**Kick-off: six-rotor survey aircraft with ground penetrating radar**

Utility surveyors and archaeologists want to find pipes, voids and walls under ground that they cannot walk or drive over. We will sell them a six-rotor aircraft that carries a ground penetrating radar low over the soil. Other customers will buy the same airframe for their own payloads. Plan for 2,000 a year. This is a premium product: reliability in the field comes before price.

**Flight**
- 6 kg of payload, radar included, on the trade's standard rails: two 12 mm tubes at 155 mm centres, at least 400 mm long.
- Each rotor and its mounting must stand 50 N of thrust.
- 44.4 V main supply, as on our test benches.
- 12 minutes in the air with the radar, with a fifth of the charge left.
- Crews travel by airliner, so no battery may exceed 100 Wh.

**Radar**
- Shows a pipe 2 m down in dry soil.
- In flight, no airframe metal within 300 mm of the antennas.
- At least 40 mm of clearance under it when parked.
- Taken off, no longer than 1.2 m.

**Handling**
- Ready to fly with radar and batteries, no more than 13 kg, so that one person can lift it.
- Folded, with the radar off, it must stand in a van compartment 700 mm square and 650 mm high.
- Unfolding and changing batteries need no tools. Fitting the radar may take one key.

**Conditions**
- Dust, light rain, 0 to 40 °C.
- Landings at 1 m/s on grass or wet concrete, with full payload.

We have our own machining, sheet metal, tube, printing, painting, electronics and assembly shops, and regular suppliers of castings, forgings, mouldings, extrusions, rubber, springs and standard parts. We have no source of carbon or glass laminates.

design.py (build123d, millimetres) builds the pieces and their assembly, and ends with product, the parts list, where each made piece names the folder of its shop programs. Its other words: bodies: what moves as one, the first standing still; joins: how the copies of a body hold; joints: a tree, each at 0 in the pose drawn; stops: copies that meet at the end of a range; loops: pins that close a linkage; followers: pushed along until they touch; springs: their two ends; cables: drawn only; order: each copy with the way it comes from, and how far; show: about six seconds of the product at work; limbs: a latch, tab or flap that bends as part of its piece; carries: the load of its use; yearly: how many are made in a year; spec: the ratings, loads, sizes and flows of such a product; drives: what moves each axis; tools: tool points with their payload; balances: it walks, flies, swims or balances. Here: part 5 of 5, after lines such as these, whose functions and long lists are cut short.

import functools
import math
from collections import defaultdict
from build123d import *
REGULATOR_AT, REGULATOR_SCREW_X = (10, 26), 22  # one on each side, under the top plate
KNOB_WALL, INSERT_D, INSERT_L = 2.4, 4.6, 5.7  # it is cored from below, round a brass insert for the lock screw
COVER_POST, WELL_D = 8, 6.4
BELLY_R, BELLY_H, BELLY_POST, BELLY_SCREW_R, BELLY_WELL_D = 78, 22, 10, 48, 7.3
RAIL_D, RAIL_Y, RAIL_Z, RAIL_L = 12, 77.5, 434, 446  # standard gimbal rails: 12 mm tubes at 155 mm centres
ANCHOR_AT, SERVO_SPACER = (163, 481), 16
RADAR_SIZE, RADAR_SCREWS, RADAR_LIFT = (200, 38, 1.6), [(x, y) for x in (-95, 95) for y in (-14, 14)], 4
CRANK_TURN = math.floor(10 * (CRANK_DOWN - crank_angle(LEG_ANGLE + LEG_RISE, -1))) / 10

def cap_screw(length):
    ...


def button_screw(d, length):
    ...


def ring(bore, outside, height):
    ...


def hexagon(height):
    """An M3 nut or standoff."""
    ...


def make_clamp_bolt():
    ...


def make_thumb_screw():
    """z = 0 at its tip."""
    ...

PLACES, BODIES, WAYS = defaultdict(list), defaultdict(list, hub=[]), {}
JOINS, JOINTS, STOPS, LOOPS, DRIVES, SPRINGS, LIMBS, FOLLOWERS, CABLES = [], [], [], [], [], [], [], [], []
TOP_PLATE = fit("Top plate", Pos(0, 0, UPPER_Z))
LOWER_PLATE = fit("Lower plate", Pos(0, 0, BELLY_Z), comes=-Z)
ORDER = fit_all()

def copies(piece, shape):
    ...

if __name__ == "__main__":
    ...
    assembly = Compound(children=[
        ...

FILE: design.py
        *copies("Deck screw", button_screw(3, 5)),  # Deck screw
        *copies("Cover screw", button_screw(3, 6)),  # Cover screw
        *copies("Bracket screw", button_screw(3, 8)),  # Bracket screw
        *copies("Belly screw", button_screw(3, 10)),  # Belly screw
        *copies("Hanger screw", cap_screw(12)),  # Hanger screw
        *copies("Frame screw", cap_screw(14)),  # Frame screw
        *copies("Clamp cap screw", cap_screw(14)),  # Clamp cap screw
        *copies("Servo screw", cap_screw(22)),  # Servo screw
        *copies("Radar screw", button_screw(3, 12)),  # Radar screw
        *copies("Skid bolt", button_screw(3, 30)),  # Skid bolt
        *copies("Clamp bolt", make_clamp_bolt()),  # Clamp bolt
        *copies("Lock nut", hexagon(4)),  # Lock nut
        *copies("Mast thumb screw", make_thumb_screw()),  # Mast thumb screw
        *copies("Cover standoff", hexagon(COVER_POST)),  # Cover standoff
        *copies("Board standoff", hexagon(BELLY_POST)),  # Board standoff
        *copies("Servo spacer", ring(3.2, 6, SERVO_SPACER)),  # Servo spacer
        *copies("Radar standoff", ring(3.2, 6, RADAR_LIFT)),  # Radar standoff
    ])


def made(folder, material, finish):
    return {"folder": folder, "material": material, "finish": finish}


def bought(name, finish="blackened steel", **more):
    return {"bought": name, "finish": finish, **more}


def thread(male, start, end, x=0):
    return {"male": male, "d": 3, "pitch": 0.5, "from": [x, 0, start], "to": [x, 0, end]}


def spin(turns):
    return {f"rotor {n}": 360 * turns for n in range(1, 7)}


LAMINATE, ALLOY, NYLON, BLACK, ANODISED = "phenolic laminate", "aluminium 6061-T6", "PA6-GF30", "#1c1d1f plastic", "black anodised"
TUBING, CELL_PLASTIC, RED, GREEN = "aluminium 7075-T6", "PC-ABS V0", "#c81e28 plastic", "#3fd483 paint"
CAST_ALLOY, BLACK_PAINT, GREEN_PLASTIC = "aluminium A380", "#1c1d1f paint", "#3fd483 plastic"
MOTOR_KIT = "frameless outrunner motor 6010, 130 rpm/V, 50 V, 25 A"
PATCH = " with locking patch"
REGULATOR_THREADS = [thread(False, 0, 6, s * REGULATOR_SCREW_X) for s in (-1, 1)]
SERVO = "landing gear servo 40 x 20, finned case, steel gears 350:1, 7.4 V, 3.2 N m"

product = {
    "name": "Hexacopter with ground penetrating radar",
    "yearly": 2000,
    "pieces": {
        "Top plate": made("top_plate", ALLOY, ANODISED),
        "Lower plate": made("lower_plate", ALLOY, ANODISED),
        "Arm bracket": made("arm_bracket", CAST_ALLOY, BLACK_PAINT),
        "Leg bracket": made("leg_bracket", CAST_ALLOY, BLACK_PAINT),
        "Root sleeve": made("root_sleeve", CAST_ALLOY, BLACK_PAINT),
        "Side root sleeve": made("side_root_sleeve", CAST_ALLOY, BLACK_PAINT),
        "Lock knob": made("lock_knob", NYLON, RED),
        "Lock spring": made("lock_spring", "stainless steel 304", "stainless steel"),
        "Arm tube": made("arm_tube", TUBING, ANODISED),
        "Arm tube CW": made("arm_tube_cw", TUBING, ANODISED),
        "Side arm tube": made("side_arm_tube", TUBING, ANODISED),
        "Side arm tube CW": made("side_arm_tube_cw", TUBING, ANODISED),
        "Red motor pod": made("motor_pod", NYLON, RED),
        "Black motor pod": made("motor_pod", NYLON, BLACK),
        "Red heat sink": made("heat_sink", CAST_ALLOY, "#c81e28 paint"),
        "Black heat sink": made("heat_sink", CAST_ALLOY, BLACK_PAINT),
        "Pod lens": made("pod_lens", "PC", "white plastic"),
        "Speed controller board": made("speed_controller_board", "FR4", "green"),
        "Motor base": made("motor_base", ALLOY, ANODISED),
        "Motor bell": made("motor_bell", ALLOY, ANODISED),
        "Motor shaft": made("motor_shaft", "stainless steel 420", "stainless steel"),
        "Propeller yoke": made("prop_yoke", ALLOY, ANODISED),
        "Propeller strap": made("prop_strap", ALLOY, ANODISED),
        "Blade CCW": made("blade_ccw", NYLON, "#3a3c3f plastic"),
        "Blade CW": made("blade_cw", NYLON, "#3a3c3f plastic"),
        "Antenna clip": made("antenna_clip", NYLON, BLACK),
        "Bay half": made("bay_half", NYLON, BLACK),
        "Battery shell": made("battery_shell", CELL_PLASTIC, BLACK),
        "Battery cap": made("battery_cap", CELL_PLASTIC, BLACK),
        "Battery key": made("battery_key", "PC-ABS", "grey plastic"),
        "Light guide": made("light_guide", "PC", "clear"),
        "Battery board": made("battery_board", "FR4", "green"),
        "Top cover": made("top_cover", "ASA", "#35383b plastic"),
        "Bottom cover": made("bottom_cover", "ASA", "#35383b plastic"),
        "Distribution board": made("distribution_board", "FR4", "green"),
        "Mast foot": made("mast_foot", CAST_ALLOY, BLACK_PAINT),
        "Mast post": made("mast_post", ALLOY, ANODISED),
        "Mast rod": made("mast_rod", TUBING, ANODISED),
        "Puck tray": made("puck_tray", NYLON, BLACK),
        "Rail hanger": made("rail_hanger", CAST_ALLOY, BLACK_PAINT),
        "Fold buffer": made("fold_buffer", "rubber NBR", "black rubber"),
        "Rail": made("rail", TUBING, ANODISED),
        "Gear tube": made("gear_tube", TUBING, ANODISED),
        "Cross bar": made("cross_bar", ALLOY, ANODISED),
        "Retract frame": made("retract_frame", CAST_ALLOY, BLACK_PAINT),
        "Retract crank": made("retract_crank", ALLOY, ANODISED),
        "Retract link": made("retract_link", ALLOY, ANODISED),
        "Crank shaft": made("crank_shaft", "stainless steel 303", "stainless steel"),
        "Leg socket": made("leg_socket", CAST_ALLOY, BLACK_PAINT),
        "Leg tube": made("leg_tube", TUBING, ANODISED),
        "Spring collar": made("spring_collar", NYLON, BLACK),
        "Spring guard": made("spring_guard", NYLON, RED),
        "Skid tee": made("skid_tee", NYLON, BLACK),
        "Clamp lever": made("clamp_lever", NYLON, RED),
        "Skid": made("skid", TUBING, ANODISED),
        "Skid bumper": made("skid_bumper", "rubber EPDM", "black rubber"),
        "Strut yoke": made("strut_yoke", CAST_ALLOY, BLACK_PAINT),
        "Strut": made("strut", LAMINATE, GREEN),
        "Strut band": made("strut_band", LAMINATE, GREEN),
        "Saddle": made("saddle", "ASA", GREEN_PLASTIC),
        "Boom tube": made("boom_tube", LAMINATE, GREEN),
        "End collar": made("end_collar", "PVC", BLACK),
        "Nose dome": made("nose_dome", "PVC", GREEN_PLASTIC),
        "Tail dome": made("tail_dome", "PVC", GREEN_PLASTIC),
        "Tray": made("tray", LAMINATE, "#b9a56a plastic"),
        "Cradle": made("cradle", "ABS", "grey plastic"),
        "Radar board": made("radar_board", "FR4", "green"),
        "Dipole board": made("dipole_board", "FR4", "green"),
        "Stator": bought(MOTOR_KIT, "copper", material="copper on silicon steel", grams=98),
        "Magnet ring": bought(MOTOR_KIT, "steel", material="steel and neodymium magnets", grams=38),
        "Bearing outer ring": bought("BEARING 688", "steel"),
        "Bearing inner ring": bought("BEARING 688", "steel"),
        "Preload washer": bought("wave spring washer for bearing 625, 15.6 x 12.8 x 0.2, 20 N", material="spring steel", grams=0.1, flexible=True),
        "Shaft clip": bought("DIN6799 6"),
        "Thermal pad": bought("self-adhesive thermal pad 20 x 1", "grey rubber", material="silicone", grams=0.8),
        "Foam pad": bought("foam pad 84 x 24 x 2, adhesive on both sides", "black rubber", material="foam", grams=0.6),
        "Cell block": bought("six lithium polymer pouch cells 22.2 V 4.5 Ah, with tabs and thermistor", "aluminium", material="lithium polymer", grams=510),
        "Bay plug": bought("blade battery plug 60 V 60 A, two power and three signal contacts, keyed", BLACK, material="PBT and brass", grams=7),
        "Battery socket": bought("blade battery socket 60 V 60 A, two power and three signal contacts, keyed", BLACK, material="PBT and brass", grams=6),
        "Flight controller": bought("flight controller module 7.4 V 8 W", "grey anodised", material="aluminium case", grams=66),
        "Inertial unit": bought("inertial sensor module 5 V 1 W", "grey anodised", material="aluminium case", grams=40),
        "Radio": bought("2.4 GHz radio link module 7.4 V 8 W", "grey anodised", material="aluminium case", grams=70),
        "Regulator": bought("regulator module 52 V to 18 V 3 A and 7.4 V 8 A", "grey anodised", material="aluminium case", grams=45, threads=REGULATOR_THREADS),
        "Avionics regulator": bought("regulator module 52 V to 7.4 V 4 A", "grey anodised", material="aluminium case", grams=40, threads=REGULATOR_THREADS),
        "Status lamp": bought("status lamp module 7.4 V 1 W", BLACK, material="PC", grams=15),
        "Puck": bought("satellite receiver and compass puck 5 V", "white plastic", material="ASA case", grams=45),
        "Antenna": bought("2.4 GHz blade antenna", BLACK, material="ABS", grams=9, threads=[thread(False, 0, -8)]),
        "Servo case": bought(SERVO, "aluminium", material="aluminium", grams=64),
        "Servo output": bought(SERVO, "brass", material="brass", grams=1.2),
        "Leg spring": bought("extension spring 0.8 x 8 x 45, hooks on long wire shanks, blackened", material="stainless spring steel 301", grams=5.7, flexible=True),
        "Knee spring": bought("extension spring 1.2 x 7.2 x 38, 3.7 N/mm, 9 N initial tension", "stainless steel", material="stainless spring steel 301", grams=4.3, flexible=True),
        "Snap button": bought("tube snap button 8 mm, single, for 25 mm tube", "zinc steel", material="spring steel", grams=7.1, flexible=True),
        "Breather": bought("membrane vent plug for an 8 mm hole, IP67", "#e8642c plastic", material="PC", grams=0.4),
        "Line plug": bought("round snap-locking wire-to-wire plug and socket, 8 mm, 3 ways, 3 A", BLACK, material="PA6 and brass", grams=1.8),
        "Plug sleeve": bought("foam tube 7 x 14 x 12", "black rubber", material="foam", grams=0.1),
        "Phase plug": bought("3.5 mm bullet plug, sleeved, in an angled board socket, 40 A", "brass", material="brass", grams=1.6),
        "Feed choke": bought("clip-on ferrite sleeve for a 2 mm lead, 150 ohm at 400 MHz, on an adhesive pad", BLACK, material="ferrite in PA6", grams=2.2),
        "Lead clip": bought("self-adhesive cable clip for a 3 mm lead", BLACK, material="PA6", grams=0.4),
        "Keel pad": bought("self-adhesive rubber pad 16 x 13 x 6, 90 Shore A", "black rubber", material="rubber NBR", grams=1.55),
        "Arm label": bought("self-adhesive label 60 x 29, printed 'WARNING: Hold the arm with one hand, unlock it with the other. Lower it with all fingers clear of the rubber.'",
                            "#f5c400 plastic", material="polyester film", grams=0.5),
        "O-ring": bought("ORING 46x2", "black rubber"),
        "Lead grommet": bought("rubber strain relief grommet for a 24 mm hole, bore 9.5, 6 long", "black rubber", material="rubber EPDM", grams=2.7),
        "Strut grommet": bought("sealing grommet for a 9 mm hole and a 3 mm lead", "black rubber", material="rubber EPDM", grams=0.4),
        "Antenna grommet": bought("sealing grommet for a 6 mm hole and a 1.6 mm lead", "black rubber", material="rubber EPDM", grams=0.2),
        "Deck grommet": bought("open rubber grommet for a 16 mm hole in 1.5 mm sheet", "black rubber", material="rubber EPDM", grams=0.3),
        "Centre liner": bought("rubber edge strip for 1.5 mm sheet, 220 long", "black rubber", material="rubber EPDM", grams=1.3),
        "Slot liner": bought("rubber edge strip for 1.5 mm sheet, 71 long", "black rubber", material="rubber EPDM", grams=0.4),
        "Screw seal": bought("flat rubber washer 2.2 x 5 x 1", "black rubber", material="rubber EPDM", grams=0.02),
        "Hinge bush": bought("wrapped composite bush 4 x 5.5 x 4", "bronze", material="steel, bronze and PTFE", grams=0.3),
        "Pivot bush": bought("wrapped composite bush 5 x 7 x 5", "bronze", material="steel, bronze and PTFE", grams=0.7),
        "Crank bush": bought("plain bush 8 x 10 x 4, plastic", "grey plastic", material="bearing plastic", grams=0.2),
        "Deck sleeve": bought("compression limiter 3.2 x 5 x 2.5, knurled", "zinc steel", material="steel", grams=0.23),
        "Hinge pin": bought("ISO2338 4x40", "stainless steel"),
        "Link pin": bought("ISO2338 4x20", "stainless steel"),
        "Pivot pin": bought("ISO2338 5x28", "stainless steel"),
        "Frame pin": bought("ISO2338 3x28", "stainless steel"),
        "Mast pin": bought("ISO2338 3x14", "stainless steel"),
        "Knee spring pin": bought("ISO2338 3x20", "stainless steel"),
        "Crank pin": bought("slotted spring pin ISO 8752 3 x 12, heavy duty, 6.32 kN", material="spring steel", grams=0.4, flexible=True),
        "Pod pin": bought("slotted spring pin ISO 8752 3 x 6, heavy duty, 6.32 kN", material="spring steel", grams=0.2, flexible=True),
        "Lock screw": bought("shoulder screw 4 x 16, M3, 12.9" + PATCH, material="alloy steel 12.9", grams=2.8, threads=[thread(True, -1.5, -7)]),
        "Lock insert": bought("knurled press-in threaded insert M3, 4.6 x 5.7", "brass", material="brass", grams=0.45, threads=[thread(False, 0, INSERT_L)]),
        "Blade washer": bought("plastic washer M8, 8.4 x 16 x 1, thin, nylon", BLACK, material="PA6", grams=0.17),
        "Blade wave washer": bought("wave spring washer 8 x 14 x 0.15, for 8 mm shaft, 25 N", material="spring steel", grams=0.12, flexible=True),
        "Blade screw": bought("ISO7380 M4x8" + PATCH),
        "Shaft screw": bought("ISO4762 M3x8" + PATCH),
        "Yoke screw": bought("ISO7380 M3x20" + PATCH, "stainless steel"),
        "Motor screw": bought("flanged button head screw M3 x 8, 10.9" + PATCH, material="alloy steel", grams=0.7, threads=[thread(True, 0, -8)]),
        "Controller screw": bought("ISO7380 M2.5x6" + PATCH),
        "Rim screw": bought("TAPPING 2.2x8", "stainless steel"),
        "Pod clamp screw": bought("TAPPING 2.2x13"),
        "Bay screw": bought("TAPPING 2.9x9.5"),
        "Saddle screw": bought("TAPPING 2.9x13", "stainless steel"),
        "Strut screw": bought("ISO7380 M4x25" + PATCH, "stainless steel"),
        "Deck screw": bought("ISO7380 M3x5" + PATCH),
        "Cover screw": bought("ISO7380 M3x6" + PATCH),
        "Bracket screw": bought("ISO7380 M3x8" + PATCH),
        "Belly screw": bought("ISO7380 M3x10" + PATCH),
        "Hanger screw": bought("ISO4762 M3x12" + PATCH),
        "Frame screw": bought("ISO4762 M3x14, 12.9" + PATCH),
        "Clamp cap screw": bought("ISO4762 M3x14" + PATCH, "stainless steel"),
        "Servo screw": bought("ISO4762 M3x22" + PATCH),
        "Radar screw": bought("ISO7380 M3x12", "stainless steel"),
        "Skid bolt": bought("ISO7380 M3x30", "stainless steel"),
        "Clamp bolt": bought("ISO4017 M3x25", "stainless steel"),
        "Lock nut": bought("ISO10511 M3", "stainless steel"),
        "Mast thumb screw": bought("knurled thumb screw M3 x 8, with collar, head 12 x 7.5" + PATCH, material="steel", grams=3.6, threads=[thread(True, 8, 0)]),
        "Cover standoff": bought("hexagon standoff M3 x 8, female-female", "aluminium", material="aluminium", grams=0.45, threads=[thread(False, 0, COVER_POST)]),
        "Board standoff": bought("hexagon standoff M3 x 10, female-female", "aluminium", material="aluminium", grams=0.55, threads=[thread(False, 0, BELLY_POST)]),
        "Servo spacer": bought("aluminium spacer 3.2 x 6 x 16", "aluminium", material="aluminium", grams=0.9),
        "Radar standoff": bought("nylon spacer sleeve 3.2 x 6 x 4", "white plastic", material="PA6", grams=0.1),
    },
    "bodies": dict(BODIES),
    "joins": JOINS,
    "joints": JOINTS,
    "stops": STOPS,
    "loops": LOOPS,
    "drives": DRIVES,
    "springs": SPRINGS,
    "limbs": LIMBS,
    "followers": FOLLOWERS,
    # 44.4 V main rail: three parallel pairs of 22.2 V packs in series, 45 A in a hover, 75 A with the full payload and 130 A for seconds;
    #   bay plugs, 3 mm leads and 60 A plugs to the distribution board.
    #   Each rotor: a 30 A fuse and plug, a red and a black lead through the arm to its speed controller, which measures its current and holds it to 25 A,
    #   and three plugged phase leads to the stator; no encoder or brake.
    # 7.4 V, 4 A from the avionics regulator, on a fuse of its own: only the flight controller, which feeds the radio and at 5 V the sensors.
    # 7.4 V, 8 A from the other regulator: both retract servos by three cores, a 5 A plug and a 4 A fuse each, and the status lamp by a 1 A fuse.
    # 18 V, 3 A from the same regulator, fused: the radar board by the red lead in the nose strut; its data returns by the lead in the tail strut,
    #   to a latching plug at the bottom cover's face. Both leads pass ferrite beads on the radar board, which runs while the aircraft is on.
    # Signals: flight controller to distribution board by the grey harness, on to each speed controller, battery and the status lamp by a grey lead.
    #   Pucks, inertial units and radio plug into the flight controller; a coaxial lead runs to each arm antenna and to each dipole.
    # Each pack: its cells' taps and thermistor to the battery board, and out through two 40 A fuses side by side and two pairs of switches to its socket.
    #   A P-channel switch lets the charge gates follow the pack's minus, so that they stay off against a charger or a fuller pack.
    # Stop: the transmitter disarms the drives; then any battery key, held for two seconds, opens the switches of all six packs.
    #   Each pack first charges the rail through 11 ohm for 0.15 s (4.6 A at most), and then closes its discharge switches.
    "cables": CABLES,
    "order": ORDER,
    "tools": [{"on": "Rail-1", "at": [0, 0, RAIL_Z], "payload_kg": 6}],  # the airframe's rating for all that hangs on its rails, the radar included
    "carries": [{"on": ["Rail-1", "Rail-2"], "newtons": 60}],
    "balances": True,
    "show": [{"move": spin(2), "seconds": 1, "steady": True},
             {"move": {**spin(7), "left retract": CRANK_TURN, "right retract": CRANK_TURN}, "seconds": 2, "steady": True},
             {"move": spin(10), "seconds": 1.2, "steady": True},
             {"move": {**spin(15), "left retract": 0, "right retract": 0}, "seconds": 2, "steady": True}],
    "spec": {"grams": 10900, "volts": 44.4, "size": [None, None, 700], "loads": [{"on": "Motor bell-1", "newtons": 50, "way": [0, 0, 1]}]},
}
